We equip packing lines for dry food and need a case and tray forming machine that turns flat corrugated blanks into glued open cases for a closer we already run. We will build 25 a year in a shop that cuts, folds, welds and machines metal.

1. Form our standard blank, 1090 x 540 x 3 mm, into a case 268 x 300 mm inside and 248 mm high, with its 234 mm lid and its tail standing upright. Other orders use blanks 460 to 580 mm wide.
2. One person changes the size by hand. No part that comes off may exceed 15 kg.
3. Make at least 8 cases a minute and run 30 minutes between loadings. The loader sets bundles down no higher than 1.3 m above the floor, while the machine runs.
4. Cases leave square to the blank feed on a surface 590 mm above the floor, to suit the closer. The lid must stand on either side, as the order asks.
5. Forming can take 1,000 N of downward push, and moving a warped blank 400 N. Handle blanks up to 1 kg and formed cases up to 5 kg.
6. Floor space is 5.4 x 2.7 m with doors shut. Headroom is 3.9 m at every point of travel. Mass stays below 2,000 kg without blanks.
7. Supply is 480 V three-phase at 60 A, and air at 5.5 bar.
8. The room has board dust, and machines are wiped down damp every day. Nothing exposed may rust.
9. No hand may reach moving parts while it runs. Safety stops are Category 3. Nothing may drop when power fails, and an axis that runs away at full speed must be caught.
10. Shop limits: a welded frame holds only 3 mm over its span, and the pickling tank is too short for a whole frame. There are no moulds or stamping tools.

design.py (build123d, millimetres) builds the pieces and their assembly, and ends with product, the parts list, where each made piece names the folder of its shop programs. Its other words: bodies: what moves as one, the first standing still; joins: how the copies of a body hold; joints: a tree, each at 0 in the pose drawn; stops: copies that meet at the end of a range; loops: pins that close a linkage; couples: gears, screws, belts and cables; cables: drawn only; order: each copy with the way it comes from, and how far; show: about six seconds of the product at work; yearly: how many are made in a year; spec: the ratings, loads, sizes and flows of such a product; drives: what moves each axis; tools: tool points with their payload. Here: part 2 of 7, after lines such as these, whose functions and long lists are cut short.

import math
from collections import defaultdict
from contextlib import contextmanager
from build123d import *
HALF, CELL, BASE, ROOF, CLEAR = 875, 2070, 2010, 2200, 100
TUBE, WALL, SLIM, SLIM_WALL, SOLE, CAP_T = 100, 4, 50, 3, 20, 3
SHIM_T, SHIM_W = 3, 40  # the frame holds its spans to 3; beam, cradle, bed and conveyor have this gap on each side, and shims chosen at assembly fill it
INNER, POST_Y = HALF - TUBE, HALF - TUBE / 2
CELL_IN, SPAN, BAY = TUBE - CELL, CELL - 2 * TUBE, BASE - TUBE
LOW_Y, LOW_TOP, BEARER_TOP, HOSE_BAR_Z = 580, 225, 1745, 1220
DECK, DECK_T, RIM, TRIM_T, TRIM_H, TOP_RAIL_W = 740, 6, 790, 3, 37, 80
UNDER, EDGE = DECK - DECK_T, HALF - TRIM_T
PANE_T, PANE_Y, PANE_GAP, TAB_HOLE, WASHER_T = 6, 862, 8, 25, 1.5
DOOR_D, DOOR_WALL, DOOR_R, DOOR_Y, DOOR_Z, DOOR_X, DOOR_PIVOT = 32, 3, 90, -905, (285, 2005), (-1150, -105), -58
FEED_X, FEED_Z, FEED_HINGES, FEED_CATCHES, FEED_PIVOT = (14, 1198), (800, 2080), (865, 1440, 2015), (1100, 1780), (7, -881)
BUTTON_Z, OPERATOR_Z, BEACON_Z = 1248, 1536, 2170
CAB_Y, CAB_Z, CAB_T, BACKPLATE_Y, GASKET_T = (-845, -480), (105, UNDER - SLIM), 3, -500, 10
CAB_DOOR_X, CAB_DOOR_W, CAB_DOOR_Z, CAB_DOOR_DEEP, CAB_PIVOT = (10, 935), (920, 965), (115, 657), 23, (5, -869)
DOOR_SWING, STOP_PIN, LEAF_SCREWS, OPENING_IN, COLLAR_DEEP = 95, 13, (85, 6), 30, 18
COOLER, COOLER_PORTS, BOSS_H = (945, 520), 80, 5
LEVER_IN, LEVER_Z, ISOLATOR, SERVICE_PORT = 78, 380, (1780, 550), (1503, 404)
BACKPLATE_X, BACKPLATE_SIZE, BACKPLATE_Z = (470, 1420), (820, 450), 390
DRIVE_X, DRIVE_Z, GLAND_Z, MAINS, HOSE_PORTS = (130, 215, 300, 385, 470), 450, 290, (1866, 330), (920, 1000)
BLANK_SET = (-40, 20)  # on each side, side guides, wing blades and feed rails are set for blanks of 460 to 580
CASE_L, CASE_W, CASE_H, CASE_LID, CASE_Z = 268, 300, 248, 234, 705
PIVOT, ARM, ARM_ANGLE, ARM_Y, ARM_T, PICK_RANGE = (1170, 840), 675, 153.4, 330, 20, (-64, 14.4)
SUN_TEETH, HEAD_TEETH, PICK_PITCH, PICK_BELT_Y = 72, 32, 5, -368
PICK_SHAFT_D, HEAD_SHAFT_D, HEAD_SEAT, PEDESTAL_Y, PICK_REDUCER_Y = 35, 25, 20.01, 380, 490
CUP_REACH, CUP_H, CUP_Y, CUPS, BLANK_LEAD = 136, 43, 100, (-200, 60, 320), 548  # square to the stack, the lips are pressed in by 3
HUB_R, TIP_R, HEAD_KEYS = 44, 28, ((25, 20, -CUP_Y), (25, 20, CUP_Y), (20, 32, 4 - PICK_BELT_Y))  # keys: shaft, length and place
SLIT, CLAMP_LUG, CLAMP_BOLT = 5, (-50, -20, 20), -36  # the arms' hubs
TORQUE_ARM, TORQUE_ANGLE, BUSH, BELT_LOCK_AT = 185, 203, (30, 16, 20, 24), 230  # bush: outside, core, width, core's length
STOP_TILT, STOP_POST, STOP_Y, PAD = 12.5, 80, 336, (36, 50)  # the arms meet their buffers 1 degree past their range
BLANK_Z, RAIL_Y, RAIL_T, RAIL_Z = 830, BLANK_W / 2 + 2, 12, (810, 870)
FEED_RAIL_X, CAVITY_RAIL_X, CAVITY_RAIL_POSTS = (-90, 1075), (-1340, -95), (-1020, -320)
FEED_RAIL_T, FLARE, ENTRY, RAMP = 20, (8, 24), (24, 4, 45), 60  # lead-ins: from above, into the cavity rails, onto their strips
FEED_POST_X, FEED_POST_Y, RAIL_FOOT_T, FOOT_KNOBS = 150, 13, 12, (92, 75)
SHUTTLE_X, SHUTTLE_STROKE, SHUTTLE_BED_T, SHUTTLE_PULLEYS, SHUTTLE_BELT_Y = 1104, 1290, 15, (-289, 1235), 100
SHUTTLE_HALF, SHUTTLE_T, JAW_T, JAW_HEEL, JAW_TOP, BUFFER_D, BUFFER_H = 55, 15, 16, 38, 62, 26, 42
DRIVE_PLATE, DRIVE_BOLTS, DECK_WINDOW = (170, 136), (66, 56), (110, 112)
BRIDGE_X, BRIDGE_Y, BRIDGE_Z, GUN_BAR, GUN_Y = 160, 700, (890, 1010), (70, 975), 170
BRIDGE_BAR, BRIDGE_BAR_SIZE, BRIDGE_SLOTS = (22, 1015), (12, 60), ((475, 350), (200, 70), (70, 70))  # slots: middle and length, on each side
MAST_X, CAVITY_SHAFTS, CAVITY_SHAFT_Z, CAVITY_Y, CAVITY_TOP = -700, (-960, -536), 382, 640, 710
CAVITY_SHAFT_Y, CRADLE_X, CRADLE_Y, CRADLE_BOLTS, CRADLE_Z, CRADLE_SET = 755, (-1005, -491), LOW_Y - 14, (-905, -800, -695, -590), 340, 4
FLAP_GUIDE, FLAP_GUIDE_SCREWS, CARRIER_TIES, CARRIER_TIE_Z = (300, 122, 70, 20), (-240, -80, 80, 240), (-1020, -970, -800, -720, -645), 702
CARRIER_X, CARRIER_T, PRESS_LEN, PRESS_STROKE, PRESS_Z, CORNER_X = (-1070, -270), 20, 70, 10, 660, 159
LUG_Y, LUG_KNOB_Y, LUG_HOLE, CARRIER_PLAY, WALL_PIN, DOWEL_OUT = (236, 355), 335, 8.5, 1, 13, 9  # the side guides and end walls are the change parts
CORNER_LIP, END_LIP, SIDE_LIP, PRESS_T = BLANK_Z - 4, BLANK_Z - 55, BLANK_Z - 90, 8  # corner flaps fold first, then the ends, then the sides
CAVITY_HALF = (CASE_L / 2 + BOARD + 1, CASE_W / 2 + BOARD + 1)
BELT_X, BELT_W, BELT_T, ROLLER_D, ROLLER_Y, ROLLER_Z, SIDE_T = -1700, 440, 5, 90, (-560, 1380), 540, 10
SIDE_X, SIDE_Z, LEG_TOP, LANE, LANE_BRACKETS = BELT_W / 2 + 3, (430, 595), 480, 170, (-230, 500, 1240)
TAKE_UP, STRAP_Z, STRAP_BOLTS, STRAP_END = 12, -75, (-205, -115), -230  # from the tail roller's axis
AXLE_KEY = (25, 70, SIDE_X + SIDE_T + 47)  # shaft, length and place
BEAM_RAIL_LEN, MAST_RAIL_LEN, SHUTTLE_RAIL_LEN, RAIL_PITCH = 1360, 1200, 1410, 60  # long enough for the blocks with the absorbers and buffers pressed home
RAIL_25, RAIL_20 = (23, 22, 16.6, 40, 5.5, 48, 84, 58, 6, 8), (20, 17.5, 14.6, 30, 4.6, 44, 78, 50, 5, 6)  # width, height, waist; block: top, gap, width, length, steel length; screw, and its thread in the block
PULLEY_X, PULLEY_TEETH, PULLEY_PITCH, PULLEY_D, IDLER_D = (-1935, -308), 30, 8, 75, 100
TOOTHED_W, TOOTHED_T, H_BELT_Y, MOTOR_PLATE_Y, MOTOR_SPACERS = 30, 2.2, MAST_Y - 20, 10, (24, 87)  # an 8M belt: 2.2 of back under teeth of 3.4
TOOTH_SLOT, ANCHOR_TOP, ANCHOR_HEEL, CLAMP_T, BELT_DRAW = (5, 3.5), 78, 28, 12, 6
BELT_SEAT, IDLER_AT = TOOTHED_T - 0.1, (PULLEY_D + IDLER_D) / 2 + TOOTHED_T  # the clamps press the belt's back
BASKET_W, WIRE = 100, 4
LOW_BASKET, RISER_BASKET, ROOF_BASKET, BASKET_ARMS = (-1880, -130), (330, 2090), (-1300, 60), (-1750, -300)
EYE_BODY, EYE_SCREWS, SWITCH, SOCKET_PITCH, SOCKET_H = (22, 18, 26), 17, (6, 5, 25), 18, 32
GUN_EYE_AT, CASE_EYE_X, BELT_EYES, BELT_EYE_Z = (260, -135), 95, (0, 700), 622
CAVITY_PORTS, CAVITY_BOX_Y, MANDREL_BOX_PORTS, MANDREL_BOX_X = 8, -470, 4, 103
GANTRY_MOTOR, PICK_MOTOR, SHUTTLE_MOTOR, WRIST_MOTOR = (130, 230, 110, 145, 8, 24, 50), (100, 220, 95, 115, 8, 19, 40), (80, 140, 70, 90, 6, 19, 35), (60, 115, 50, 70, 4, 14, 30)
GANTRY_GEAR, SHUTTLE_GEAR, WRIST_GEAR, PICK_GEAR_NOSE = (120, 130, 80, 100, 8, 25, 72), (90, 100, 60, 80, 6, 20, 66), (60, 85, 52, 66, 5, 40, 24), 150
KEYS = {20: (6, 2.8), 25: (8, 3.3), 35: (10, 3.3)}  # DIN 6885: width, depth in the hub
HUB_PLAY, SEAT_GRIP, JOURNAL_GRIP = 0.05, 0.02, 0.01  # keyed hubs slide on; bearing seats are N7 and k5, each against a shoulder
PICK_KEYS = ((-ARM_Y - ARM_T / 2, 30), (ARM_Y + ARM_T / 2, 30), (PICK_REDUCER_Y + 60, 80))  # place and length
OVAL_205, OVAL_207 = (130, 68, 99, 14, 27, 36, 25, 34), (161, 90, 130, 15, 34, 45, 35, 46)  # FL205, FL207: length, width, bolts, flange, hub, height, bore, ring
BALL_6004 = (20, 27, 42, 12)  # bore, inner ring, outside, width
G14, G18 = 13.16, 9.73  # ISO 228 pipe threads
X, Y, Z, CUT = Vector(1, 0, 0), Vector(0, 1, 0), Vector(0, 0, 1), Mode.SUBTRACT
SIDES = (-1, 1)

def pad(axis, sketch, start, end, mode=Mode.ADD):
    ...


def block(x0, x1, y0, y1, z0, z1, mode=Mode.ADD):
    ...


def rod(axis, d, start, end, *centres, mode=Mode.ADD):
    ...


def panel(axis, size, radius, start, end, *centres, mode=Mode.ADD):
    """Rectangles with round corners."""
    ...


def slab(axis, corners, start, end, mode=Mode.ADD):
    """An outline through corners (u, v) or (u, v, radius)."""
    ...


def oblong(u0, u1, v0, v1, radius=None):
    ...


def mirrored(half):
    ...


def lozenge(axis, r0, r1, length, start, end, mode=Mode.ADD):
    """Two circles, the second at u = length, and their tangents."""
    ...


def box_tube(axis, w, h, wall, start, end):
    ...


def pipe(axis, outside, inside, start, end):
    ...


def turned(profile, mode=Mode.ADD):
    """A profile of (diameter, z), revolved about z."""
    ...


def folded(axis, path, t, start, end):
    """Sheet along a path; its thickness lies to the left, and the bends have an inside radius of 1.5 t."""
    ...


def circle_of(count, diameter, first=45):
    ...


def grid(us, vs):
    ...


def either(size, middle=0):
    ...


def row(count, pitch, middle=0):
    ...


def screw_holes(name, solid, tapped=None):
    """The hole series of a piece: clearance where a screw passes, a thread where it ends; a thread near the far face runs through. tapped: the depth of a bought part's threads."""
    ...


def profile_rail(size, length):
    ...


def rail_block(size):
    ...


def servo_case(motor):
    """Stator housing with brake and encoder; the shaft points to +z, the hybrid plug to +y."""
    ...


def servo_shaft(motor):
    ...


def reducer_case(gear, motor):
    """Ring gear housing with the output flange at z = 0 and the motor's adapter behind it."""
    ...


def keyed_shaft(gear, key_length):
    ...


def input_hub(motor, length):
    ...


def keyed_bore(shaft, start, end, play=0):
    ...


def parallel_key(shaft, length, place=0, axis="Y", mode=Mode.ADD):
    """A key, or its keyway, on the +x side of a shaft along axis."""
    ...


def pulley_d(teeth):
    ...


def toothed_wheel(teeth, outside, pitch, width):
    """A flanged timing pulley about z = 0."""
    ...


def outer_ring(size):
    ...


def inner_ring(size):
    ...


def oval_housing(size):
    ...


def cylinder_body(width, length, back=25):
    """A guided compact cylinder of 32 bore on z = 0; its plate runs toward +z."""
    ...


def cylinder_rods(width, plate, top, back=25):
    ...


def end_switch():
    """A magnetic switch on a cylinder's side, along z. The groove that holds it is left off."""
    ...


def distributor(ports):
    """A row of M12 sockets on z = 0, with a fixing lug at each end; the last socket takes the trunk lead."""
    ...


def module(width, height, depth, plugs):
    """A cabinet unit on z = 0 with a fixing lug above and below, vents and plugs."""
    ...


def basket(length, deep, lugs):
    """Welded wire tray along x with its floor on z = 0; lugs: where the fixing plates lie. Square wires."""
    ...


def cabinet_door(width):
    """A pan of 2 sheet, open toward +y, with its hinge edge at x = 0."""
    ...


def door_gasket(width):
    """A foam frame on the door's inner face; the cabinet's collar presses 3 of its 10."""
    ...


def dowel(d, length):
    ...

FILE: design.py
def make_feed_guard():
    with BuildPart() as piece:
        (x0, x1), (z0, z1) = FEED_X, FEED_Z
        slab("Y", [(x0, z0, 8), (x1, z0, 8), (x1, z1, 8), (x0, z1, 8), (x0, BUTTON_Z + 95, 8), (125, BUTTON_Z + 95, 8), (125, BUTTON_Z - 95, 8), (x0, BUTTON_Z - 95, 8)], 0, PANE_T)
        screw_holes("Feed guard", piece.part)
    return piece.part


def make_feed_guard_bar():
    with BuildPart() as piece:
        block(-20, 50, 0, 12, FEED_Z[0] + 5, FEED_Z[1] - 20)  # it closes the slot to the gate's upright
        screw_holes("Feed guard bar", piece.part)
    return piece.part


def make_door_surround():
    with BuildPart() as piece:
        (x0, x1), (z0, z1) = DOOR_X, DOOR_Z
        for start, way, length in (((x1, 0, z1), -X, x1 - x0 - DOOR_R), ((x0, 0, z1 - DOOR_R), -Z, z1 - z0 - 2 * DOOR_R), ((x0 + DOOR_R, 0, z0), X, x1 - x0 - DOOR_R)):
            with BuildSketch(Plane(start, x_dir=-Y, z_dir=way)) as section:
                Circle(DOOR_D / 2)
                Circle(DOOR_D / 2 - DOOR_WALL, mode=CUT)
            extrude(section.sketch, length)
            if way != X:  # the bend that follows
                end = Vector(start) + way * length
                revolve(section.sketch.moved(Location(way * length)), Axis(end + way.cross(Y) * DOOR_R, -Y), 90)
        screw_holes("Door surround", piece.part)
    return piece.part


def make_door_hinge_bracket():
    with BuildPart() as piece:
        block(-26, 26, 22, 30, -55, 55)
        for side in SIDES:
            slab("Z", [(-18, 22), (-18, -18, 17), (18, -18, 17), (18, 22)], *either(4, side * 28.2))
        rod("Z", 12, -36, 36)
        screw_holes("Door hinge bracket", piece.part)
    return piece.part


def make_door_hinge_socket():
    with BuildPart() as piece:
        slab("Z", [(-95, -20), (20, -20, 19), (20, 20, 19), (-95, 20)], -24, 24)
        rod("Z", 12.1, -24, 24, mode=CUT)
        rod("X", DOOR_D + 0.1, -95, DOOR_X[1] - DOOR_PIVOT, mode=CUT)
        screw_holes("Door hinge socket", piece.part)
    return piece.part


def make_feed_hinge_leaf():
    with BuildPart() as piece:
        block(-36, -7, 1, 6, -41, 41)
        for side in SIDES:
            block(-8, 0, 1, 5.5, side * 20.2, side * 41)
            rod("Z", 11.6, *either(10.4, side * 30.6))
        rod("Z", 6, -41, 41)
        screw_holes("Feed hinge leaf", piece.part)
    return piece.part


def make_feed_hinge_flap():
    with BuildPart() as piece:
        block(7, 40, 1, 6, -41, 41)
        block(0, 8, 1, 5.5, -20, 20)
        rod("Z", 11.6, -20, 20)
        rod("Z", 6.1, -20, 20, mode=CUT)
        screw_holes("Feed hinge flap", piece.part)
    return piece.part


def make_guard_catch():
    with BuildPart() as piece:
        block(-18, 38, 1, 12, -25, 25)
        block(-55, -18, 4, 12, -25, 25)
        screw_holes("Guard catch", piece.part)
    return piece.part


def make_guard_striker():
    with BuildPart() as piece:
        block(-20, 20, 0, 4, -25, 25)
        screw_holes("Guard striker", piece.part)
    return piece.part


def make_guard_handle():
    with BuildPart() as piece:
        slab("X", [(0, -55), (0, -39), (-26, -39, 8), (-26, 39, 8), (0, 39), (0, 55), (-38, 55, 20), (-38, -55, 20)], -8, 8)
        screw_holes("Guard handle", piece.part)
    return piece.part


def make_door_stop():
    with BuildPart() as piece:
        block(0, 24, -27, 12, -30, 30)
        screw_holes("Door stop", piece.part)
    return piece.part


def make_door_striker():
    with BuildPart() as piece:
        block(0, 32, 0, 6, -30, 30)
        screw_holes("Door striker", piece.part)
    return piece.part


def make_door_switch():
    with BuildPart() as piece:
        block(-80, 80, -18, 18, -55, -4)
        block(-100, 100, -18, 18, -4, 0)
        screw_holes("Door switch", piece.part)
    return piece.part


def make_door_target():
    with BuildPart() as piece:
        block(-45, 45, 0, 12, -12, 12)
        screw_holes("Door target", piece.part)
    return piece.part


def make_pane_washer():
    with BuildPart() as piece:
        turned([(6.4, -PANE_T), (11, -PANE_T), (11, 0), (28, 0), (28, WASHER_T), (6.4, WASHER_T)])  # the screw comes tight on the shoulder, not on the pane
    return piece.part


# ---- Control cabinet


def make_cabinet_side():
    with BuildPart() as piece:
        block(0, CAB_T, *CAB_Y, *CAB_Z)
    return piece.part


def make_cabinet_gland_side():
    with BuildPart() as piece:
        block(0, CAB_T, *CAB_Y, *CAB_Z)
        panel("X", (90, 70), 8, 0, CAB_T, (-705, GLAND_Z), mode=CUT)
        screw_holes("Cabinet gland side", piece.part)
    return piece.part


def make_cabinet_shell():
    with BuildPart() as piece:
        folded("X", [(CAB_Y[0], CAB_Z[0]), (CAB_Y[1], CAB_Z[0]), (CAB_Y[1], CAB_Z[1]), (CAB_Y[0], CAB_Z[1])], 2, CAB_T, BAY - CAB_T)
        panel("Y", (70, 90), 8, CAB_Y[1] - 2, CAB_Y[1], (945, GLAND_Z), mode=CUT)
        rod("Y", 32, CAB_Y[1] - 2, CAB_Y[1], MAINS, mode=CUT)
        rod("Y", 90, CAB_Y[1] - 2, CAB_Y[1], *grid(COOLER[:1], either(COOLER_PORTS, COOLER[1])), mode=CUT)
        screw_holes("Cabinet shell", piece.part)
    return piece.part


def make_heat_exchanger():
    with BuildPart() as piece:
        panel("Z", (150, 300), 8, 0, 200)
        rod("Z", 86, 0, 4, *grid([0], either(COOLER_PORTS)), mode=CUT)
        panel("Z", (110, 8), 0, 196, 200, *grid([0], row(5, 18, -80) + row(5, 18, 80)), mode=CUT)
        screw_holes("Heat exchanger", piece.part)
    return piece.part


def make_earth_stud():
    with BuildPart() as piece:
        turned([(0, BOSS_H), (30, BOSS_H), (30, 2), (12, 1.5), (12, 0), (6, 0), (6, -11), (0, -11)])
    return piece.part


def make_earth_lug():
    with BuildPart() as piece:
        lozenge("Z", 6, 3, 14, 0, 1)
        rod("X", 7, 14, 26, (0, 4))
        rod("Z", 6.4, 0, 1, mode=CUT)
    return piece.part


def make_mains_gland():
    with BuildPart() as piece:
        panel("Z", (46, 90), 8, 0, 6)
        rod("Z", 40, 6, 40)
        rod("Z", 31.5, -6, 0)  # lines the hole in the sheet
        rod("Z", 24.5, -6, 40, mode=CUT)
        screw_holes("Mains gland", piece.part)
    return piece.part


def make_cable_entry():
    with BuildPart() as piece:
        panel("Z", (110, 130), 6, 0, 12)
        rod("Z", 15, 0, 12, *grid(row(3, 22), row(4, 21)), mode=CUT)
        screw_holes("Cable entry", piece.part)
    return piece.part


def make_cabinet_front():
    with BuildPart() as piece:
        block(0, BAY, -CAB_T, 0, *CAB_Z)
        for x, width in zip(CAB_DOOR_X, CAB_DOOR_W):
            panel("Y", (width - 2 * OPENING_IN, CAB_DOOR_Z[1] - CAB_DOOR_Z[0] - 2 * OPENING_IN), 10, -CAB_T, 0, (x + width / 2, sum(CAB_DOOR_Z) / 2), mode=CUT)
    return piece.part


def make_left_collar_bar():
    with BuildPart() as piece:
        block(OPENING_IN - CAB_T, CAB_DOOR_W[0] - OPENING_IN + CAB_T, -COLLAR_DEEP, 0, -CAB_T / 2, CAB_T / 2)
    return piece.part


def make_right_collar_bar():
    with BuildPart() as piece:
        block(OPENING_IN - CAB_T, CAB_DOOR_W[1] - OPENING_IN + CAB_T, -COLLAR_DEEP, 0, -CAB_T / 2, CAB_T / 2)
    return piece.part


def make_collar_post():
    with BuildPart() as piece:
        block(-CAB_T / 2, CAB_T / 2, -COLLAR_DEEP, 0, CAB_DOOR_Z[0] + OPENING_IN, CAB_DOOR_Z[1] - OPENING_IN)
    return piece.part


def make_left_gasket():
    with BuildPart() as piece:
        door_gasket(CAB_DOOR_W[0])
    return piece.part


def make_right_gasket():
    with BuildPart() as piece:
        door_gasket(CAB_DOOR_W[1])
    return piece.part


def make_left_door():
    with BuildPart() as piece:
        cabinet_door(CAB_DOOR_W[0])
        screw_holes("Left door", piece.part)
    return piece.part


def make_right_door():
    with BuildPart() as piece:
        cabinet_door(CAB_DOOR_W[1])
        rod("Y", 22.5, 0, 2, (ISOLATOR[0] - CAB_DOOR_X[1], ISOLATOR[1]), mode=CUT)
        panel("Y", (80, 50), 3, 0, 2, (SERVICE_PORT[0] - CAB_DOOR_X[1], SERVICE_PORT[1]), mode=CUT)
        screw_holes("Right door", piece.part)
    return piece.part


def make_hinge_strip():
    with BuildPart() as piece:
        panel("Z", (100, 12), 2, -2.5, 2.5)
        screw_holes("Hinge strip", piece.part)
    return piece.part


def make_pivot_bracket():
    with BuildPart() as piece:
        back = CAB_Y[0] - CAB_T - CAB_PIVOT[1]
        slab("Z", [(-8, -6, 5), (20, -6, 5), (50, back), (-8, back)], -2.5, 2.5)
        rod("Z", 8, -7.5, 7.5)
        rod("Z", 5.96, -2.5, 2.5, (STOP_PIN, 0), mode=CUT)
    return piece.part


def make_stop_pin():
    with BuildPart() as piece:
        rod("Z", 6, 0, 10)
    return piece.part


def make_pivot_leaf():
    with BuildPart() as piece:
        slab("Z", [(-10, -6, 5), (135, -6), (135, 14), (30, 14), (20, 20), (-10, 20, 9)], -2.5, 2.5)
        rod("Z", 8.1, -2.5, 2.5, mode=CUT)
        with BuildSketch(Plane.XY.offset(-2.5)) as track:
            SlotArc(Edge.make_circle(STOP_PIN, start_angle=0, end_angle=DOOR_SWING), 6.1)
        pad("Z", track.sketch, -2.5, 2.5, CUT)
        screw_holes("Pivot leaf", piece.part)
    return piece.part


def make_lever_housing():
    with BuildPart() as piece:
        lozenge("Z", 19, 13, 118, 0, 12)
        rod("Z", 22, -28, 0)
        rod("Z", 12.1, -28, 12, mode=CUT)
        screw_holes("Lever housing", piece.part)
    return piece.part


def make_lever():
    with BuildPart() as piece:
        lozenge("Z", 18, 10, 130, 32, 46)
        rod("Z", 34, 12.2, 32)
        rod("Z", 12, -30, 12.2)
        rod("Z", 16, 46, 48)  # lock barrel
        block(-4, 4, -4, 4, -34, -30)
    return piece.part


def make_lever_tongue():
    with BuildPart() as piece:
        block(-10, 10, -12, 20, -34, -30)
        slab("Y", [(-10, -34), (10, -34), (10, -32.8), (2, -30), (-2, -30), (-10, -32.8)], 20, 56)  # ramps draw the door onto its gasket
        block(-4.05, 4.05, -4.05, 4.05, -34, -30, CUT)
    return piece.part


def make_isolator_plate():
    with BuildPart() as piece:
        turned([(0, -22), (22, -22), (22, 0), (80, 0), (80, 8), (72, 14), (0, 14)])
        block(-4.3, 4.3, -12, 12, -22, -10, CUT)  # the coupling's slot takes the switch's shaft
        screw_holes("Isolator plate", piece.part)
    return piece.part


def make_isolator_grip():
    with BuildPart() as piece:
        rod("Z", 54, 14, 26)
        lozenge("Z", 12, 9, 62, 26, 48)
    return piece.part


def make_service_port():
    with BuildPart() as piece:
        panel("Z", (135, 92), 8, 0, 8)
        block(-38, 38, -23, 23, -20, 0)
        block(-18, 18, 40, 50, 4, 18)  # catch
        screw_holes("Service port", piece.part)
    return piece.part


def make_service_port_lid():
    with BuildPart() as piece:
        panel("Z", (84, 66), 5, 8, 22)
        panel("Z", (22, 20), 3, 19, 22, (-15, 8), (15, 8), (-15, -18), mode=CUT)
    return piece.part


def make_backplate_spacer():
    with BuildPart() as piece:
        rod("Y", 20, 0, CAB_Y[1] - 2 - BACKPLATE_Y - 3)
        screw_holes("Backplate spacer", piece.part)
    return piece.part


def make_drive_backplate():
    with BuildPart() as piece:
        panel("Y", BACKPLATE_SIZE, 5, 0, 3)
        screw_holes("Drive backplate", piece.part)
    return piece.part


def make_supply_backplate():
    with BuildPart() as piece:
        panel("Y", BACKPLATE_SIZE, 5, 0, 3)
        screw_holes("Supply backplate", piece.part)
    return piece.part


def make_servo_drive():
    with BuildPart() as piece:
        module(70, 250, 225, 4)
        screw_holes("Servo drive", piece.part)
    return piece.part


def make_inverter():
    with BuildPart() as piece:
        module(72, 150, 170, 2)
        screw_holes("Inverter", piece.part)
    return piece.part


def make_controller():
    with BuildPart() as piece:
        module(240, 140, 130, 2)
        panel("Z", (2, 140), 0, 125, 142, *[(u, 0) for u in row(5, 40)], mode=CUT)
        screw_holes("Controller", piece.part)
    return piece.part


def make_safety_relay():
    with BuildPart() as piece:
        module(45, 110, 115, 2)
        screw_holes("Safety relay", piece.part)
    return piece.part


def make_power_supply():
    with BuildPart() as piece:
        module(80, 124, 127, 2)
        screw_holes("Power supply", piece.part)
    return piece.part


def make_contactor():
    with BuildPart() as piece:
        module(55, 90, 110, 2)
        screw_holes("Contactor", piece.part)
    return piece.part


def make_breaker():
    with BuildPart() as piece:
        module(160, 90, 75, 2)
        screw_holes("Breaker", piece.part)
    return piece.part


def make_isolator():
    with BuildPart() as piece:
        module(100, 90, 110, 2)
        block(-4, 4, -4, 4, 110, HALF + BACKPLATE_Y - 12)
        screw_holes("Isolator", piece.part)
    return piece.part


def make_terminal_rail():
    with BuildPart() as piece:
        module(400, 45, 45, 1)
        panel("Z", (1, 45), 0, 25, 57, *[(u, 0) for u in row(39, 10)], mode=CUT)
        screw_holes("Terminal rail", piece.part)
    return piece.part


# ---- Controls, air and glue


def make_button_box():
    with BuildPart() as piece:
        panel("Y", (96, 160), 6, -36, 36, (52, 0))
        block(0, 4, -30, 30, -102, 102)
        screw_holes("Button box", piece.part)
    return piece.part


def make_stop_collar():
    with BuildPart() as piece:
        rod("Y", 60, -3, 0)
    return piece.part


def make_stop_button():
    with BuildPart() as piece:
        turned([(0, 0), (26, 0), (26, 16), (40, 18), (40, 28), (30, 33), (0, 34)])
    return piece.part


def make_reset_button():
    with BuildPart() as piece:
        turned([(0, 0), (30, 0), (30, 10), (24, 10), (22, 15), (0, 16)])
    return piece.part


def make_operator_box():
    with BuildPart() as piece:
        panel("Y", (430, 318), 6, 4, 185, (135, 0))
        block(-80, -20, 0, 4, -185, 185)
        panel("Y", (290, 220), 6, 185, 191, (135, 10))
        panel("Y", (215, 160), 0, 190, 191, (135, 10), mode=CUT)
        for d, start, end in ((60, 185, 188), (26, 188, 205), (40, 205, 220)):  # emergency stop
            rod("Y", d, start, end, (315, -115))
        screw_holes("Operator box", piece.part)
    return piece.part


def make_beacon():
    with BuildPart() as piece:
        turned([(0, 0), (22, 0), (22, 115), (60, 122), (64, 130), (64, 222), (58, 228), (0, 228)])
        block(-22, 22, -14, 35, -6, 0)
        block(-22, 22, 29, 35, -60, 0)
        screw_holes("Beacon", piece.part)
    return piece.part


def make_status_light():
    with BuildPart() as piece:
        block(-450, 450, -14, 14, -20, 0)
        block(-475, 475, -14, 14, -3, 0)
        screw_holes("Status light", piece.part)
    return piece.part


def make_melter():
    with BuildPart() as piece:
        slab("X", [(-150, 5), (150, 5), (150, 330, 30), (70, 450, 30), (-150, 450, 20)], -260, 250)
        block(-260, 260, -178, 178, 0, 5)
        panel("Z", (200, 170), 15, 450, 475, (110, -45))  # filling lid
        rod("X", 30, 250, 260, (-62, 130), (8, 130))  # hose ports
        rod("X", 40, 250, 275, (38, 260), (-20, 260))  # the pump's air regulator and its gauge
        screw_holes("Melter", piece.part)
    return piece.part


def make_air_unit():
    with BuildPart() as piece:
        block(-130, 130, 0, 4, -25, 25)
        block(-105, 105, 4, 70, -32, 32)
        rod("Z", 52, -150, -32, (-35, 38))
        rod("Z", 44, 32, 95, (-35, 38), (50, 38))
        rod("Y", 42, 70, 88, (-35, 0))
        screw_holes("Air unit", piece.part)
    return piece.part


def make_valve_bank():
    with BuildPart() as piece:
        block(-130, 130, -45, 45, 0, 6)
        block(-110, 110, -45, 45, 6, 30)
        panel("Z", (20, 84), 2, 30, 62, *[(u, 0) for u in row(9, 23)])
        screw_holes("Valve bank", piece.part)
    return piece.part


def make_manifold():
    with BuildPart() as piece:
        panel("Y", (36, 104), 4, -26, 0)
        rod("X", 8, -18, 18, *[(-13, v) for v in row(4, 18)], mode=CUT)
        screw_holes("Manifold", piece.part)
    return piece.part


def make_process_eye():
    with BuildPart() as piece:
        length, width, high = EYE_BODY
        panel("Z", (2 * EYE_SCREWS + 10, width), 3, 0, 4)
        panel("Z", (length, width), 3, 4, high)
        rod("Z", 12, high - 1, high, mode=CUT)  # lens
        rod("Y", 12, width / 2, width / 2 + 12, (0, high / 2))  # plug
        screw_holes("Process eye", piece.part)
    return piece.part


def make_cavity_sensor_box():
    with BuildPart() as piece:
        distributor(CAVITY_PORTS)
        screw_holes("Cavity sensor box", piece.part)
    return piece.part


def make_mandrel_sensor_box():
    with BuildPart() as piece:
        distributor(MANDREL_BOX_PORTS)
        screw_holes("Mandrel sensor box", piece.part)
    return piece.part


def make_tie_mount():
    with BuildPart() as piece:
        turned([(0, 0), (16, 0), (14, 20), (0, 20)])
        block(-9, 9, -2.5, 2.5, 16, 18, CUT)
        screw_holes("Tie mount", piece.part)
    return piece.part


def make_low_basket():
    with BuildPart() as piece:
        basket(LOW_BASKET[1] - LOW_BASKET[0], 100, [(*either(20, x - LOW_BASKET[0]), -26, 26, 0, WIRE) for x in BASKET_ARMS])
        screw_holes("Low basket", piece.part)
    return piece.part


def make_riser_basket():
    with BuildPart() as piece:
        lugs = [z - RISER_BASKET[0] for z in (UNDER - TUBE / 2, BEARER_TOP - TUBE / 2)]
        basket(RISER_BASKET[1] - RISER_BASKET[0], 55, [(*either(20, z), -90, 26, 0, WIRE) for z in lugs] + [(*either(20, z), -90, -86, -36, 0) for z in lugs])
        screw_holes("Riser basket", piece.part)
    return piece.part


def make_roof_basket():
    with BuildPart() as piece:
        basket(ROOF_BASKET[1] - ROOF_BASKET[0], 80, [(*either(20, x), -50, -46, 0, 80) for x in (150, 1050)])
        screw_holes("Roof basket", piece.part)
    return piece.part


# ---- Cavity


def make_cradle_foot():
    with BuildPart() as piece:
        slab("Y", [(CRADLE_X[0], LOW_TOP), (CRADLE_X[1], LOW_TOP), (CRADLE_X[1], CRADLE_Z + 14, 5), (CRADLE_X[0], CRADLE_Z + 14, 5)], -6, 6)
        screw_holes("Cradle foot", piece.part)
    return piece.part


def make_shaft_plate():
    with BuildPart() as piece:
        (x0, x1), low, waist, top = CRADLE_X, CRADLE_Z - 24, CRADLE_Z + 22, CAVITY_SHAFT_Z + 33
        slab("Y", [(x0, low, 5), (x1, low, 5), (x1, top, 20), (x1 - 78, top, 10), (x1 - 105, waist, 10), (x0 + 105, waist, 10), (x0 + 78, top, 10), (x0, top, 20)], -6, 6)
        rod("Y", 40.3, -6, 6, *grid(CAVITY_SHAFTS, [CAVITY_SHAFT_Z]), mode=CUT)
        panel("Y", (9, 9 + 2 * CRADLE_SET), 4.4, -6, 6, *grid(CRADLE_BOLTS, [CRADLE_Z]), mode=CUT)  # the cavity is set level with the feed rails along these
    return piece.part


def make_cavity_shaft():
    with BuildPart() as piece:
        pipe("Y", 40, 32, -CAVITY_SHAFT_Y, CAVITY_SHAFT_Y)
        screw_holes("Cavity shaft", piece.part)
    return piece.part


def make_shaft_clamp():
    with BuildPart() as piece:
        slab("Y", oblong(-32, 32, -24, 80, 6), -10, 10)  # a fork: the cavity's frame is set down on its shafts, and stays there for every size
        rod("Y", 40.1, -10, 10, mode=CUT)
        slab("Y", mirrored([(20.05, 0), (20.05, -16), (23, -24)]), -10, 10, CUT)
        screw_holes("Shaft clamp", piece.part)
    return piece.part


def make_cavity_plate():
    with BuildPart() as piece:
        x0, x1, low = CARRIER_X[0] - 22, CARRIER_X[1] + 22, CAVITY_SHAFT_Z + 22
        slab("Y", [(x0, CAVITY_TOP, 5), (x0, 570, 5), (-1050, 570, 10), (-1018, 530, 10), (-1018, low, 5), (-490, low, 5), (-490, 530, 10), (-455, 570, 10), (x1, 570, 5), (x1, CAVITY_TOP, 5)], -5, 5)
        panel("Y", (145, 106), 10, -5, 5, (-860, 527), (-642, 527), mode=CUT)
        screw_holes("Cavity plate", piece.part)
    return piece.part


def make_carrier_bar():
    with BuildPart() as piece:
        block(-CARRIER_T / 2, CARRIER_T / 2, -CAVITY_Y, CAVITY_Y, -100, 0)
        screw_holes("Carrier bar", piece.part)
    return piece.part


def make_side_carrier():
    with BuildPart() as piece:
        x0, x1, low, neck = CARRIER_X[0] + CARRIER_T / 2 - MAST_X, CARRIER_X[1] - CARRIER_T / 2 - MAST_X, CAVITY_TOP - 100, CAVITY_TOP + 1
        u0, u1 = x0 + CARRIER_PLAY, x1 - CARRIER_PLAY  # it hangs between the carrier bars
        slab("Y", [(u0, low, 8), (u1, low, 8), (u1, neck), (x1, neck), (x1, DECK), (x0, DECK), (x0, neck), (u0, neck)], -RAIL_T / 2, RAIL_T / 2)
        screw_holes("Side carrier", piece.part)
    return piece.part


def make_guide_lug():
    with BuildPart() as piece:
        block(-CARRIER_T / 2, CARRIER_T / 2, *LUG_Y, 0, DECK - CAVITY_TOP)  # lies on a carrier bar; each size's guide meets the same thread there
        screw_holes("Guide lug", piece.part)
    return piece.part


def make_wall_dowel():
    with BuildPart() as piece:
        dowel(8, 20)
    return piece.part


def make_end_wall_bar():
    with BuildPart() as piece:
        block(0, 20, -RAIL_Y, RAIL_Y, -25, 25)
        screw_holes("End wall bar", piece.part)
    return piece.part


def make_end_plough():
    with BuildPart() as piece:
        folded("Y", [(32, END_LIP), (0, END_LIP - 38), (0, 560)], 3, -CASE_W / 2 + 8, CASE_W / 2 - 8)
    return piece.part


def make_press_plate():
    with BuildPart() as piece:
        folded("X", [(40, SIDE_LIP), (0, SIDE_LIP - 48), (0, 580)], PRESS_T, -CASE_L / 2 + 4, CASE_L / 2 - 4)
        rod("Y", 16, 0, PRESS_T, (CASE_EYE_X, PRESS_Z), mode=CUT)  # an eye looks through it for a case left in the cavity
        screw_holes("Press plate", piece.part)
    return piece.part


def make_corner_plough():
    with BuildPart() as piece:
        inside = CAVITY_HALF[1] - RAIL_Y  # its last leg stands the flap square
        folded("X", [(0, 712), (0, 750), (-70, CORNER_LIP), (inside, 794), (inside, 745)], 3, -20, 20)
        screw_holes("Corner plough", piece.part)
    return piece.part


def make_flap_guide():
    with BuildPart() as piece:
        base, mouth, flat, lead = FLAP_GUIDE  # holds the corner flaps square while the ends rise
        edge = CAVITY_HALF[1] + 4 - RAIL_Y
        slab("Z", mirrored([(flat, edge, 20), (mouth, edge + lead, 5), (mouth, 0, 5), (base, 0, 3), (base, 20, 3)]), 0, 15)
        screw_holes("Flap guide", piece.part)
    return piece.part


def make_press_cylinder():
    with BuildPart() as piece:
        cylinder_body(110, PRESS_LEN)
        screw_holes("Press cylinder", piece.part)
    return piece.part


def make_press_piston():
    with BuildPart() as piece:
        cylinder_rods(110, 150, RAIL_Y - CAVITY_HALF[1] - PRESS_STROKE - PRESS_T)
        screw_holes("Press piston", piece.part)
    return piece.part


def make_press_end_switch():
    with BuildPart() as piece:
        end_switch()
    return piece.part


def make_rail_spacer():
    with BuildPart() as piece:
        pipe("Z", 12, 7, 0, RAIL_Z[0] - DECK)
    return piece.part


def make_rail_foot():
    with BuildPart() as piece:
        slab("Z", oblong(*either(FEED_POST_X + 18), 0, FOOT_KNOBS[1] - BLANK_SET[0] + 16, 5), 0, RAIL_FOOT_T)
        panel("Z", (9, BLANK_SET[1] - BLANK_SET[0] + 9), 4.4, 0, RAIL_FOOT_T, *grid(either(FOOT_KNOBS[0]), [FOOT_KNOBS[1] - sum(BLANK_SET) / 2]), mode=CUT)
        screw_holes("Rail foot", piece.part)
    return piece.part


def make_feed_post():
    with BuildPart() as piece:
        rod("Z", 16, 0, RAIL_Z[0] - DECK - RAIL_FOOT_T)
        screw_holes("Feed post", piece.part)
    return piece.part

def make_feed_rail():
    with BuildPart() as piece:
        low, high = RAIL_Z
        slab("X", [(0, low), (FEED_RAIL_T, low), (FEED_RAIL_T, high), (FLARE[0], high), (0, high - FLARE[1])], *either((FEED_RAIL_X[1] - FEED_RAIL_X[0]) / 2))
        screw_holes("Feed rail", piece.part)
    return piece.part


def make_cavity_rail():
    with BuildPart() as piece:
        block(*CAVITY_RAIL_X, -RAIL_T / 2, RAIL_T / 2, *RAIL_Z)
        end, (length, taper, deep) = CAVITY_RAIL_X[1], ENTRY
        for side in SIDES:
            slab("Z", [(end - length, side * RAIL_T / 2), (end, side * RAIL_T / 2), (end, side * (RAIL_T / 2 - taper))], RAIL_Z[1] - deep, RAIL_Z[1], CUT)
        screw_holes("Cavity rail", piece.part)
    return piece.part


def make_feed_wear_strip():
    with BuildPart() as piece:
        block(*FEED_RAIL_X, -10, 10, -15, 0)
        screw_holes("Feed wear strip", piece.part)
    return piece.part


def make_cavity_wear_strip():
    with BuildPart() as piece:
        (x0, x1), ramp = CAVITY_RAIL_X, 15 * math.tan(math.radians(RAMP))
        slab("Y", [(x0, -15), (x1, -15), (x1 - ramp, 0), (x0, 0)], -10, 10)
        screw_holes("Cavity wear strip", piece.part)
    return piece.part


def make_hold_down_strip():
    with BuildPart() as piece:
        slab("Y", [(-60, 0), (60 - 15 * math.tan(math.radians(RAMP)), 0), (60, 15), (-60, 15)], -10, 10)
        screw_holes("Hold-down strip", piece.part)
    return piece.part


def make_blank_stop():
    with BuildPart() as piece:
        block(-24, 0, -10, 10, 0, 38)
        screw_holes("Blank stop", piece.part)
    return piece.part


# ---- Discharge belt


def make_belt_leg():
    with BuildPart() as piece:
        box_tube("Z", 40, 40, WALL, 0, LEG_TOP - LOW_TOP)
        screw_holes("Belt leg", piece.part)
    return piece.part


def make_leg_shim():
    with BuildPart() as piece:
        slab("X", oblong(*either(SHIM_W / 2), SIDE_Z[0], LEG_TOP, 3), -SHIM_T / 2, SHIM_T / 2)
        screw_holes("Leg shim", piece.part)
    return piece.part


def make_belt_side():
    with BuildPart() as piece:
        (y0, y1), (z0, z1) = (ROLLER_Y[0] - 75, ROLLER_Y[1] - 75 - TAKE_UP), SIDE_Z
        slab("X", [(y0, z0, 30), (y1, z0), (y1, z1), (y0, z1, 30)], -SIDE_T / 2, SIDE_T / 2)
        rod("X", 40, -SIDE_T, SIDE_T, (ROLLER_Y[0], ROLLER_Z), mode=CUT)
        screw_holes("Belt side", piece.part)
    return piece.part


def make_tail_plate():
    with BuildPart() as piece:
        z0, z1 = (z - ROLLER_Z for z in SIDE_Z)
        slab("X", [(-75, z0), (75, z0, 30), (75, z1, 30), (-75, z1)], -SIDE_T / 2, SIDE_T / 2)
        rod("X", 40, -SIDE_T, SIDE_T, mode=CUT)
        screw_holes("Tail plate", piece.part)
    return piece.part


def make_take_up_strap():
    with BuildPart() as piece:
        slab("X", oblong(STRAP_END, 20, *either(30, STRAP_Z), 3), -SIDE_T / 2, SIDE_T / 2)
        panel("X", (2 * TAKE_UP + 9, 9), 4.4, -SIDE_T, SIDE_T, *grid(STRAP_BOLTS, [STRAP_Z]), mode=CUT)
    return piece.part


def make_jack_lug():
    with BuildPart() as piece:
        slab("Y", [(0, -15), (20, -15, 5), (20, 15, 5), (0, 15)], -6, 6)
        screw_holes("Jack lug", piece.part)
    return piece.part


def make_slider_bed():
    with BuildPart() as piece:
        folded("Y", [(SIDE_X, -40), (SIDE_X, 0), (-SIDE_X, 0), (-SIDE_X, -40)], 3, ROLLER_Y[0] + 70, ROLLER_Y[1] - 70)
        screw_holes("Slider bed", piece.part)
    return piece.part


def make_roller_tube():
    with BuildPart() as piece:
        pipe("X", ROLLER_D, ROLLER_D - 6, -BELT_W / 2 + 6, BELT_W / 2 - 6)
    return piece.part


def make_roller_disc():
    with BuildPart() as piece:
        pipe("X", ROLLER_D, 25.2, -3, 3)
    return piece.part


def make_drive_axle():
    with BuildPart() as piece:
        rod("Y", AXLE_KEY[0], -SIDE_X - SIDE_T - OVAL_205[5], SIDE_X + SIDE_T + 104)
        parallel_key(*AXLE_KEY, mode=CUT)
    return piece.part


def make_axle_key():
    with BuildPart() as piece:
        parallel_key(*AXLE_KEY)
    return piece.part


def make_tail_axle():
    with BuildPart() as piece:
        rod("X", 25, *either(SIDE_X + SIDE_T + OVAL_205[5]))
    return piece.part


def make_discharge_belt():
    with BuildPart() as piece:
        length, r = ROLLER_Y[1] - ROLLER_Y[0], ROLLER_D / 2  # a fabric belt: the take-up stretches it by 0.4 %
        lozenge("X", r + BELT_T, r + BELT_T, length, -BELT_W / 2, BELT_W / 2)
        lozenge("X", r, r, length, -BELT_W / 2, BELT_W / 2, CUT)
        panel("X", (3, 3), 0, -BELT_W / 2, BELT_W / 2, *grid(row(77, 25, length / 2), [r + BELT_T]), *[c for c in circle_of(16, 2 * (r + BELT_T), 11) if c[0] < 0], mode=CUT)
    return piece.part


def make_belt_bearing_housing():
    with BuildPart() as piece:
        oval_housing(OVAL_205)
        screw_holes("Belt bearing housing", piece.part)
    return piece.part


def make_belt_bearing_ring():
    with BuildPart() as piece:
        pipe("Z", OVAL_205[7], OVAL_205[6], 2, OVAL_205[5])
        screw_holes("Belt bearing ring", piece.part)
    return piece.part


def make_belt_gearmotor():
    with BuildPart() as piece:
        panel("Z", (130, 84), 12, 0, 10)
        panel("Z", (76, 100), 12, 10, 90, (0, 0))
        rod("X", 60, 38, 75, (20, 52))
        rod("X", 104, 75, 270, (20, 58))
        block(130, 210, 60, 98, 25, 91)  # terminal box
        rod("Z", 40.2, 0, 90, mode=CUT)
        screw_holes("Belt gearmotor", piece.part)
    return piece.part


def make_belt_gearmotor_sleeve():
    with BuildPart() as piece:
        rod("Z", 40, 2, 104)
        keyed_bore(AXLE_KEY[0], 2, 104)
        screw_holes("Belt gearmotor sleeve", piece.part)
    return piece.part


def make_lane_bracket():
    with BuildPart() as piece:
        slab("Y", [(0, 0), (SIDE_T, 0), (SIDE_T, -40), (24, -40, 5), (24, 60, 10), (5, 75, 15), (-12, 125, 14), (-38, 125, 14), (LANE + 8 - SIDE_X, 95), (LANE + 8 - SIDE_X, 55), (0, 25, 10)], -3, 3)
    return piece.part


def make_eye_tab():
    with BuildPart() as piece:
        top = BELT_EYE_Z + EYE_SCREWS + 8
        slab("X", [(-15, SIDE_Z[1]), (15, SIDE_Z[1]), (15, top, 8), (-15, top, 8)], 0, 6)
        screw_holes("Eye tab", piece.part)
    return piece.part


def make_lane_guide():
    with BuildPart() as piece:
        block(-4, 4, LANE_BRACKETS[0] - 60, ROLLER_Y[1], -15, 15)
    return piece.part


# ---- Shuttle and glue bridge


def make_shuttle_bed():
    with BuildPart() as piece:
        x0, x1, x2, y1 = SHUTTLE_PULLEYS[0] - 40, SHUTTLE_PULLEYS[1] - 160, SHUTTLE_PULLEYS[1] - 33, SHUTTLE_BELT_Y + 65
        slab("Z", [(x0, -45, 10), (x2, -45, 10), (x2, 26, 10), (x1, 26, 10), (x1, y1, 10), (x0, y1, 10)], 0, SHUTTLE_BED_T)
        screw_holes("Shuttle bed", piece.part)
    return piece.part


def make_shuttle_drive_plate():
    with BuildPart() as piece:
        panel("Z", DRIVE_PLATE, 10, 0, SHUTTLE_BED_T)
        rod("Z", SHUTTLE_GEAR[2] + 0.05, 0, SHUTTLE_BED_T, mode=CUT)
        panel("Z", (2 * BELT_DRAW + 9, 9), 4.4, 0, SHUTTLE_BED_T, *grid(either(DRIVE_BOLTS[0]), either(DRIVE_BOLTS[1])), mode=CUT)  # the belt is tensioned along these
        screw_holes("Shuttle drive plate", piece.part)
    return piece.part


def make_deck_lug():
    with BuildPart() as piece:
        block(0, 16, -10, 10, -45, 45)  # takes the pull of both strands of the shuttle belt
        screw_holes("Deck lug", piece.part)
    return piece.part


def make_shuttle_rail():
    with BuildPart() as piece:
        profile_rail(RAIL_20, SHUTTLE_RAIL_LEN)
    return piece.part


def make_shuttle_block():
    with BuildPart() as piece:
        rail_block(RAIL_20)
        screw_holes("Shuttle block", piece.part, RAIL_20[9])
    return piece.part


def make_shuttle_plate():
    with BuildPart() as piece:
        half, edge = SHUTTLE_HALF, SHUTTLE_BELT_Y - PULLEY_D / 2 - TOOTHED_T - JAW_T  # its ends meet the buffers
        slab("Z", [(-half, -60, 5), (half, -60, 5), (half, edge), (-half, edge)], 0, SHUTTLE_T)
        screw_holes("Shuttle plate", piece.part)
    return piece.part


def make_belt_jaw():
    with BuildPart() as piece:
        block(-35, 35, -JAW_T, 0, 4, JAW_TOP)
        screw_holes("Belt jaw", piece.part)
    return piece.part


def make_belt_jaw_cap():
    with BuildPart() as piece:
        slab("X", [(BELT_SEAT, 4), (JAW_T, 4), (JAW_T, JAW_TOP), (0, JAW_TOP), (0, JAW_HEEL), (BELT_SEAT, JAW_HEEL)], -35, 35)
        panel("Y", (TOOTH_SLOT[0], 74), 2.49, BELT_SEAT, BELT_SEAT + TOOTH_SLOT[1], *grid(row(8, PULLEY_PITCH), [0]), mode=CUT)  # takes eight teeth
        screw_holes("Belt jaw cap", piece.part)
    return piece.part


def make_pusher():
    with BuildPart() as piece:
        slab("X", mirrored([(42, 0), (42, 20, 6), (115, 20, 4), (115, 69, 6), (80, 69, 6), (80, 42, 6)]), 0, 15)
        screw_holes("Pusher", piece.part)
    return piece.part


def make_pusher_strap():
    with BuildPart() as piece:
        panel("Z", (15, 80), 2, 0, 2)  # spreads the screws' load
        screw_holes("Pusher strap", piece.part)
    return piece.part


def make_shuttle_belt():
    with BuildPart() as piece:
        length, r = SHUTTLE_PULLEYS[1] - SHUTTLE_PULLEYS[0], PULLEY_D / 2  # teeth left off
        lozenge("Z", r + TOOTHED_T, r + TOOTHED_T, length, -TOOTHED_W / 2, TOOTHED_W / 2)
        lozenge("Z", r, r, length, -TOOTHED_W / 2, TOOTHED_W / 2, CUT)
    return piece.part


def make_shuttle_pulley():
    with BuildPart() as piece:
        toothed_wheel(PULLEY_TEETH, PULLEY_D, PULLEY_PITCH, TOOTHED_W + 2)
        rod("Z", 44, 17.5, 31)
        keyed_bore(SHUTTLE_GEAR[5], -17.5, 31)
        screw_holes("Shuttle pulley", piece.part)
    return piece.part


def make_end_buffer():
    with BuildPart() as piece:
        pipe("Z", BUFFER_D, 16, 0, BUFFER_H)
    return piece.part


def make_buffer_core():
    with BuildPart() as piece:
        pipe("Z", 16, 8.5, 0, BUFFER_H)
    return piece.part


def make_bridge_plate():
    with BuildPart() as piece:
        slab("Y", [(-85, BRIDGE_Z[0], 8), (BRIDGE_X, BRIDGE_Z[0], 4), (BRIDGE_X, BRIDGE_Z[1], 4), (50, BRIDGE_Z[1], 8), (35, BRIDGE_Z[1] + 25, 8), (-85, BRIDGE_Z[1] + 25, 8)], -5, 5)
        screw_holes("Bridge plate", piece.part)
    return piece.part


def make_bridge_spacer():
    with BuildPart() as piece:
        pipe("Y", 20, 9, 0, INNER - BRIDGE_Y - 10)
    return piece.part


def make_bridge_cover():
    with BuildPart() as piece:
        folded("Y", [(BRIDGE_X - 4, BRIDGE_Z[0] + 2), (BRIDGE_X - 4, BRIDGE_Z[1] - 4), (BRIDGE_X - 48, BRIDGE_Z[1] - 4)], 3, -BRIDGE_Y, BRIDGE_Y)
    return piece.part


def make_bridge_bar():
    with BuildPart() as piece:
        thick, high = BRIDGE_BAR_SIZE
        slab("X", oblong(-BRIDGE_Y, BRIDGE_Y, *either(high / 2)), *either(thick / 2))
        for middle, length in BRIDGE_SLOTS:
            panel("X", (length, 14), 6.9, -thick, thick, *grid(either(middle), [0]), mode=CUT)
        screw_holes("Bridge bar", piece.part)
    return piece.part


def make_gun_bar():
    with BuildPart() as piece:
        rod("Y", 25, -BRIDGE_Y, BRIDGE_Y)
        screw_holes("Gun bar", piece.part)
    return piece.part


def make_glue_gun():
    with BuildPart() as piece:
        panel("Y", (50, 60), 4, -22, 22)
        block(-18, 18, -22, 22, -90, -30)
        turned([(0, -113), (4, -113), (12, -102), (12, -90), (0, -90)])
        rod("Z", 26, 30, 48)  # hose swivel
        rod("Y", 25.1, -22, 22, mode=CUT)
        screw_holes("Glue gun", piece.part)
    return piece.part


# ---- Picker


def make_near_pedestal():
    with BuildPart() as piece:
        slab("Y", mirrored([(90, DECK - PIVOT[1]), (90, 25, 10), (45, 58, 20)]), -10, 10)
        rod("Y", 48, -10, 10, mode=CUT)
        screw_holes("Near pedestal", piece.part)
    return piece.part


def make_far_pedestal():
    with BuildPart() as piece:
        slab("Y", mirrored([(90, DECK - PIVOT[1]), (90, 25, 10), (45, 58, 20)]), -10, 10)
        rod("Y", 48, -10, 10, mode=CUT)
        screw_holes("Far pedestal", piece.part)
    return piece.part


def make_torque_arm():
    with BuildPart() as piece:
        lozenge("Z", 76, 24, TORQUE_ARM, 0, BUSH[2])  # the reducer rides on the shaft, and this takes its reaction
        rod("Z", 80.05, 0, BUSH[2], mode=CUT)
        rod("Z", BUSH[0], 0, BUSH[2], (TORQUE_ARM, 0), mode=CUT)
        screw_holes("Torque arm", piece.part)
    return piece.part


def make_torque_bush():
    with BuildPart() as piece:
        pipe("Z", BUSH[0] + 0.2, BUSH[1], 0, BUSH[2])
    return piece.part


def make_torque_bush_core():
    with BuildPart() as piece:
        pipe("Z", BUSH[1], 10.5, *either(BUSH[3] / 2, BUSH[2] / 2))
    return piece.part


def make_torque_lug():
    with BuildPart() as piece:
        slab("Y", mirrored([(40, 0), (18, 46, 12)]), -12, 0)
        screw_holes("Torque lug", piece.part)
    return piece.part


def make_pick_stop_post():
    with BuildPart() as piece:
        rod("Z", 35, -STOP_POST - 10, 0)
        lean = 20 * math.tan(math.radians(STOP_TILT))
        slab("Y", [(-20, -STOP_POST - lean), (20, lean - STOP_POST), (20, -STOP_POST - 20), (-20, -STOP_POST - 20)], -20, 20, CUT)
        screw_holes("Pick stop post", piece.part)
    return piece.part


def make_pick_bearing_housing():
    with BuildPart() as piece:
        oval_housing(OVAL_207)
        screw_holes("Pick bearing housing", piece.part)
    return piece.part


def make_pick_bearing_ring():
    with BuildPart() as piece:
        pipe("Z", OVAL_207[7], OVAL_207[6], 2, OVAL_207[5])
        screw_holes("Pick bearing ring", piece.part)
    return piece.part


def make_pick_shaft():
    with BuildPart() as piece:
        rod("Y", PICK_SHAFT_D, -PEDESTAL_Y - 70, PICK_REDUCER_Y + 138)
        for y, length in PICK_KEYS:
            parallel_key(PICK_SHAFT_D, length, y, mode=CUT)
    return piece.part


def make_reducer_key():
    with BuildPart() as piece:
        parallel_key(PICK_SHAFT_D, PICK_KEYS[2][1])
    return piece.part


def make_pick_key():
    with BuildPart() as piece:
        parallel_key(PICK_SHAFT_D, PICK_KEYS[0][1])
    return piece.part


def make_pick_arm():
    with BuildPart() as piece:
        lozenge("Z", HUB_R, TIP_R, ARM, -ARM_T / 2, ARM_T / 2)
        end, root, half = CLAMP_LUG
        slab("Z", [(end, -half, 3), (root, -half), (root, half), (end, half, 3)], -ARM_T / 2, ARM_T / 2)
        for side in SIDES:  # seats for the clamp bolt and its nut
            slab("Z", [(end, side * half), (root, side * half, 6.5), (root, side * HUB_R), (end, side * HUB_R)], -ARM_T / 2, ARM_T / 2, CUT)
        keyed_bore(PICK_SHAFT_D, -ARM_T / 2, ARM_T / 2, HUB_PLAY)
        for k in range(9):  # lightening holes grow toward the hub
            rod("Z", 34 + 2 * k, -ARM_T / 2, ARM_T / 2, (ARM - 62 - 64 * k, 0), mode=CUT)
        rod("Z", 36, -ARM_T / 2, ARM_T / 2, (ARM, 0), mode=CUT)
        rod("Z", BALL_6004[2] - SEAT_GRIP, ARM_T / 2 - BALL_6004[3], ARM_T / 2, (ARM, 0), mode=CUT)
        screw_holes("Pick arm", piece.part)
        block(end, 0, -SLIT / 2, SLIT / 2, -ARM_T / 2, ARM_T / 2, CUT)
    return piece.part


def make_head_bearing_outer():
    with BuildPart() as piece:
        outer_ring(BALL_6004)
    return piece.part


def make_head_bearing_inner():
    with BuildPart() as piece:
        inner_ring(BALL_6004)
    return piece.part


def make_head_shaft():
    with BuildPart() as piece:
        shoulder, near, far = ARM_Y + ARM_T - BALL_6004[3], 14 - PICK_BELT_Y + 12, ARM_Y + ARM_T + 3
        turned([(0, -far), (19, -far), (HEAD_SEAT, 0.5 - far), (HEAD_SEAT, -shoulder), (HEAD_SHAFT_D, -shoulder), (HEAD_SHAFT_D, shoulder),
                (HEAD_SEAT, shoulder), (HEAD_SEAT, ARM_Y + ARM_T), (19.98, ARM_Y + ARM_T + 1), (19.98, near - 0.5), (19, near), (0, near)])
        for key in HEAD_KEYS:
            parallel_key(*key, "Z", CUT)
    return piece.part


def make_cup_rail_key():
    with BuildPart() as piece:
        parallel_key(*HEAD_KEYS[0][:2], axis="Z")
    return piece.part


def make_head_pulley_key():
    with BuildPart() as piece:
        parallel_key(*HEAD_KEYS[2][:2], axis="Z")
    return piece.part


def make_cup_rail():
    with BuildPart() as piece:
        low, (u0, u1) = CUP_H - CUP_REACH, (CUPS[0] - 20, CUPS[-1] + 20)
        slab("Y", [(u0, low, 4), (u1, low, 4), (u1, low + 26, 4), (34, low + 26, 10), (26, 28, 24), (-26, 28, 24), (-34, low + 26, 10), (u0, low + 26, 4)], -10, 10)
        rod("Y", HEAD_SHAFT_D + HUB_PLAY, -10, 10, mode=CUT)
        block(*either((KEYS[HEAD_SHAFT_D][0] + HUB_PLAY) / 2), -10, 10, 0, HEAD_SHAFT_D / 2 + KEYS[HEAD_SHAFT_D][1], CUT)
        panel("Y", (190, 10), 4.9, -10, 10, *[((a + b) / 2, low + 13) for a, b in zip(CUPS, CUPS[1:])], mode=CUT)
        screw_holes("Cup rail", piece.part)
    return piece.part


def make_suction_cup():
    with BuildPart() as piece:
        turned([(6, -9), (G14, -9), (G14, 0), (19, 0), (19, 6), (20, 14), (46, 22), (26, 31), (50, CUP_H), (47, CUP_H), (21, 31), (39, 22), (15, 16), (6, 14)])
    return piece.part


def make_push_in_fitting():
    with BuildPart() as piece:
        turned([(6, -8), (G14, -8), (G14, 0), (18, 0), (18, 6), (14, 7), (14, 18), (8, 18), (8, 4), (6, 4)])
    return piece.part


def make_sun_pulley():
    with BuildPart() as piece:
        toothed_wheel(SUN_TEETH, pulley_d(SUN_TEETH), PICK_PITCH, 17)
        rod("Z", 80, -PEDESTAL_Y - PICK_BELT_Y, -10)
        rod("Z", 40, -20, 20, mode=CUT)
        screw_holes("Sun pulley", piece.part)
    return piece.part


def make_head_pulley():
    with BuildPart() as piece:
        toothed_wheel(HEAD_TEETH, pulley_d(HEAD_TEETH), PICK_PITCH, 17)
        rod("Z", 38, 10, 24)
        rod("Z", BALL_6004[1], ARM_Y + ARM_T + PICK_BELT_Y, -10)
        keyed_bore(HEAD_KEYS[2][0], -20, 24)
        screw_holes("Head pulley", piece.part)
    return piece.part


def make_pick_belt():
    with BuildPart() as piece:
        r0, r1 = pulley_d(SUN_TEETH) / 2, pulley_d(HEAD_TEETH) / 2  # teeth and the gap between its ends left off
        lozenge("Z", r0 + 3, r1 + 3, ARM, -7.5, 7.5)
        lozenge("Z", r0, r1, ARM, -7.5, 7.5, CUT)
        # The lock: a toothed jaw on each end, and a screw that draws them together. It travels 78 along this strand and reaches neither pulley
        with Locations(Rot(0, 0, -math.degrees(math.asin((r0 - r1) / ARM))) * Pos(BELT_LOCK_AT, r0 + 1.5)):
            with Locations(*grid(either(23), [4])):
                Box(34, 20, 18)
            with Locations((3, 9)):
                Cylinder(3, 86, rotation=(0, 90, 0))
    return piece.part


def make_pick_reducer_case():
    with BuildPart() as piece:
        panel("Z", (124, 124), 8, 0, 120)
        rod("Z", 80, -4, 0)
        rod("X", 92, -PICK_GEAR_NOSE, -62, (0, 60))
        panel("X", (PICK_MOTOR[0], PICK_MOTOR[0]), 6, -PICK_GEAR_NOSE, 32 - PICK_GEAR_NOSE, (0, 60))
        rod("Z", 50.2, -4, 120, mode=CUT)
        rod("X", PICK_MOTOR[5] + 18, -PICK_GEAR_NOSE, 0, (0, 60), mode=CUT)
        rod("X", PICK_MOTOR[2] + 0.05, -PICK_GEAR_NOSE, 4 - PICK_GEAR_NOSE, (0, 60), mode=CUT)
        rod("Z", 10, 60, 120, (18 - PICK_GEAR_NOSE, 0), mode=CUT)
        screw_holes("Pick reducer case", piece.part)
    return piece.part


def make_pick_reducer_output():
    with BuildPart() as piece:
        rod("Z", 50, 0, 136)
        keyed_bore(PICK_SHAFT_D, 0, 136)
        screw_holes("Pick reducer output", piece.part)
    return piece.part


def make_pick_reducer_input():
    with BuildPart() as piece:
        input_hub(PICK_MOTOR, PICK_GEAR_NOSE - 25.3)
        screw_holes("Pick reducer input", piece.part)
    return piece.part


def make_pick_motor_case():
    with BuildPart() as piece:
        servo_case(PICK_MOTOR)
        screw_holes("Pick motor case", piece.part)
    return piece.part


def make_pick_motor_shaft():
    with BuildPart() as piece:
        servo_shaft(PICK_MOTOR)
    return piece.part


def make_shuttle_reducer_case():
    with BuildPart() as piece:
        reducer_case(SHUTTLE_GEAR, SHUTTLE_MOTOR)
        screw_holes("Shuttle reducer case", piece.part)
    return piece.part


def make_shuttle_reducer_output():
    with BuildPart() as piece:
        keyed_shaft(SHUTTLE_GEAR, 40)
    return piece.part


def make_shuttle_reducer_input():
    with BuildPart() as piece:
        input_hub(SHUTTLE_MOTOR, SHUTTLE_GEAR[1] - 25.3)
        screw_holes("Shuttle reducer input", piece.part)
    return piece.part


def make_shuttle_motor_case():
    with BuildPart() as piece:
        servo_case(SHUTTLE_MOTOR)
        screw_holes("Shuttle motor case", piece.part)
    return piece.part
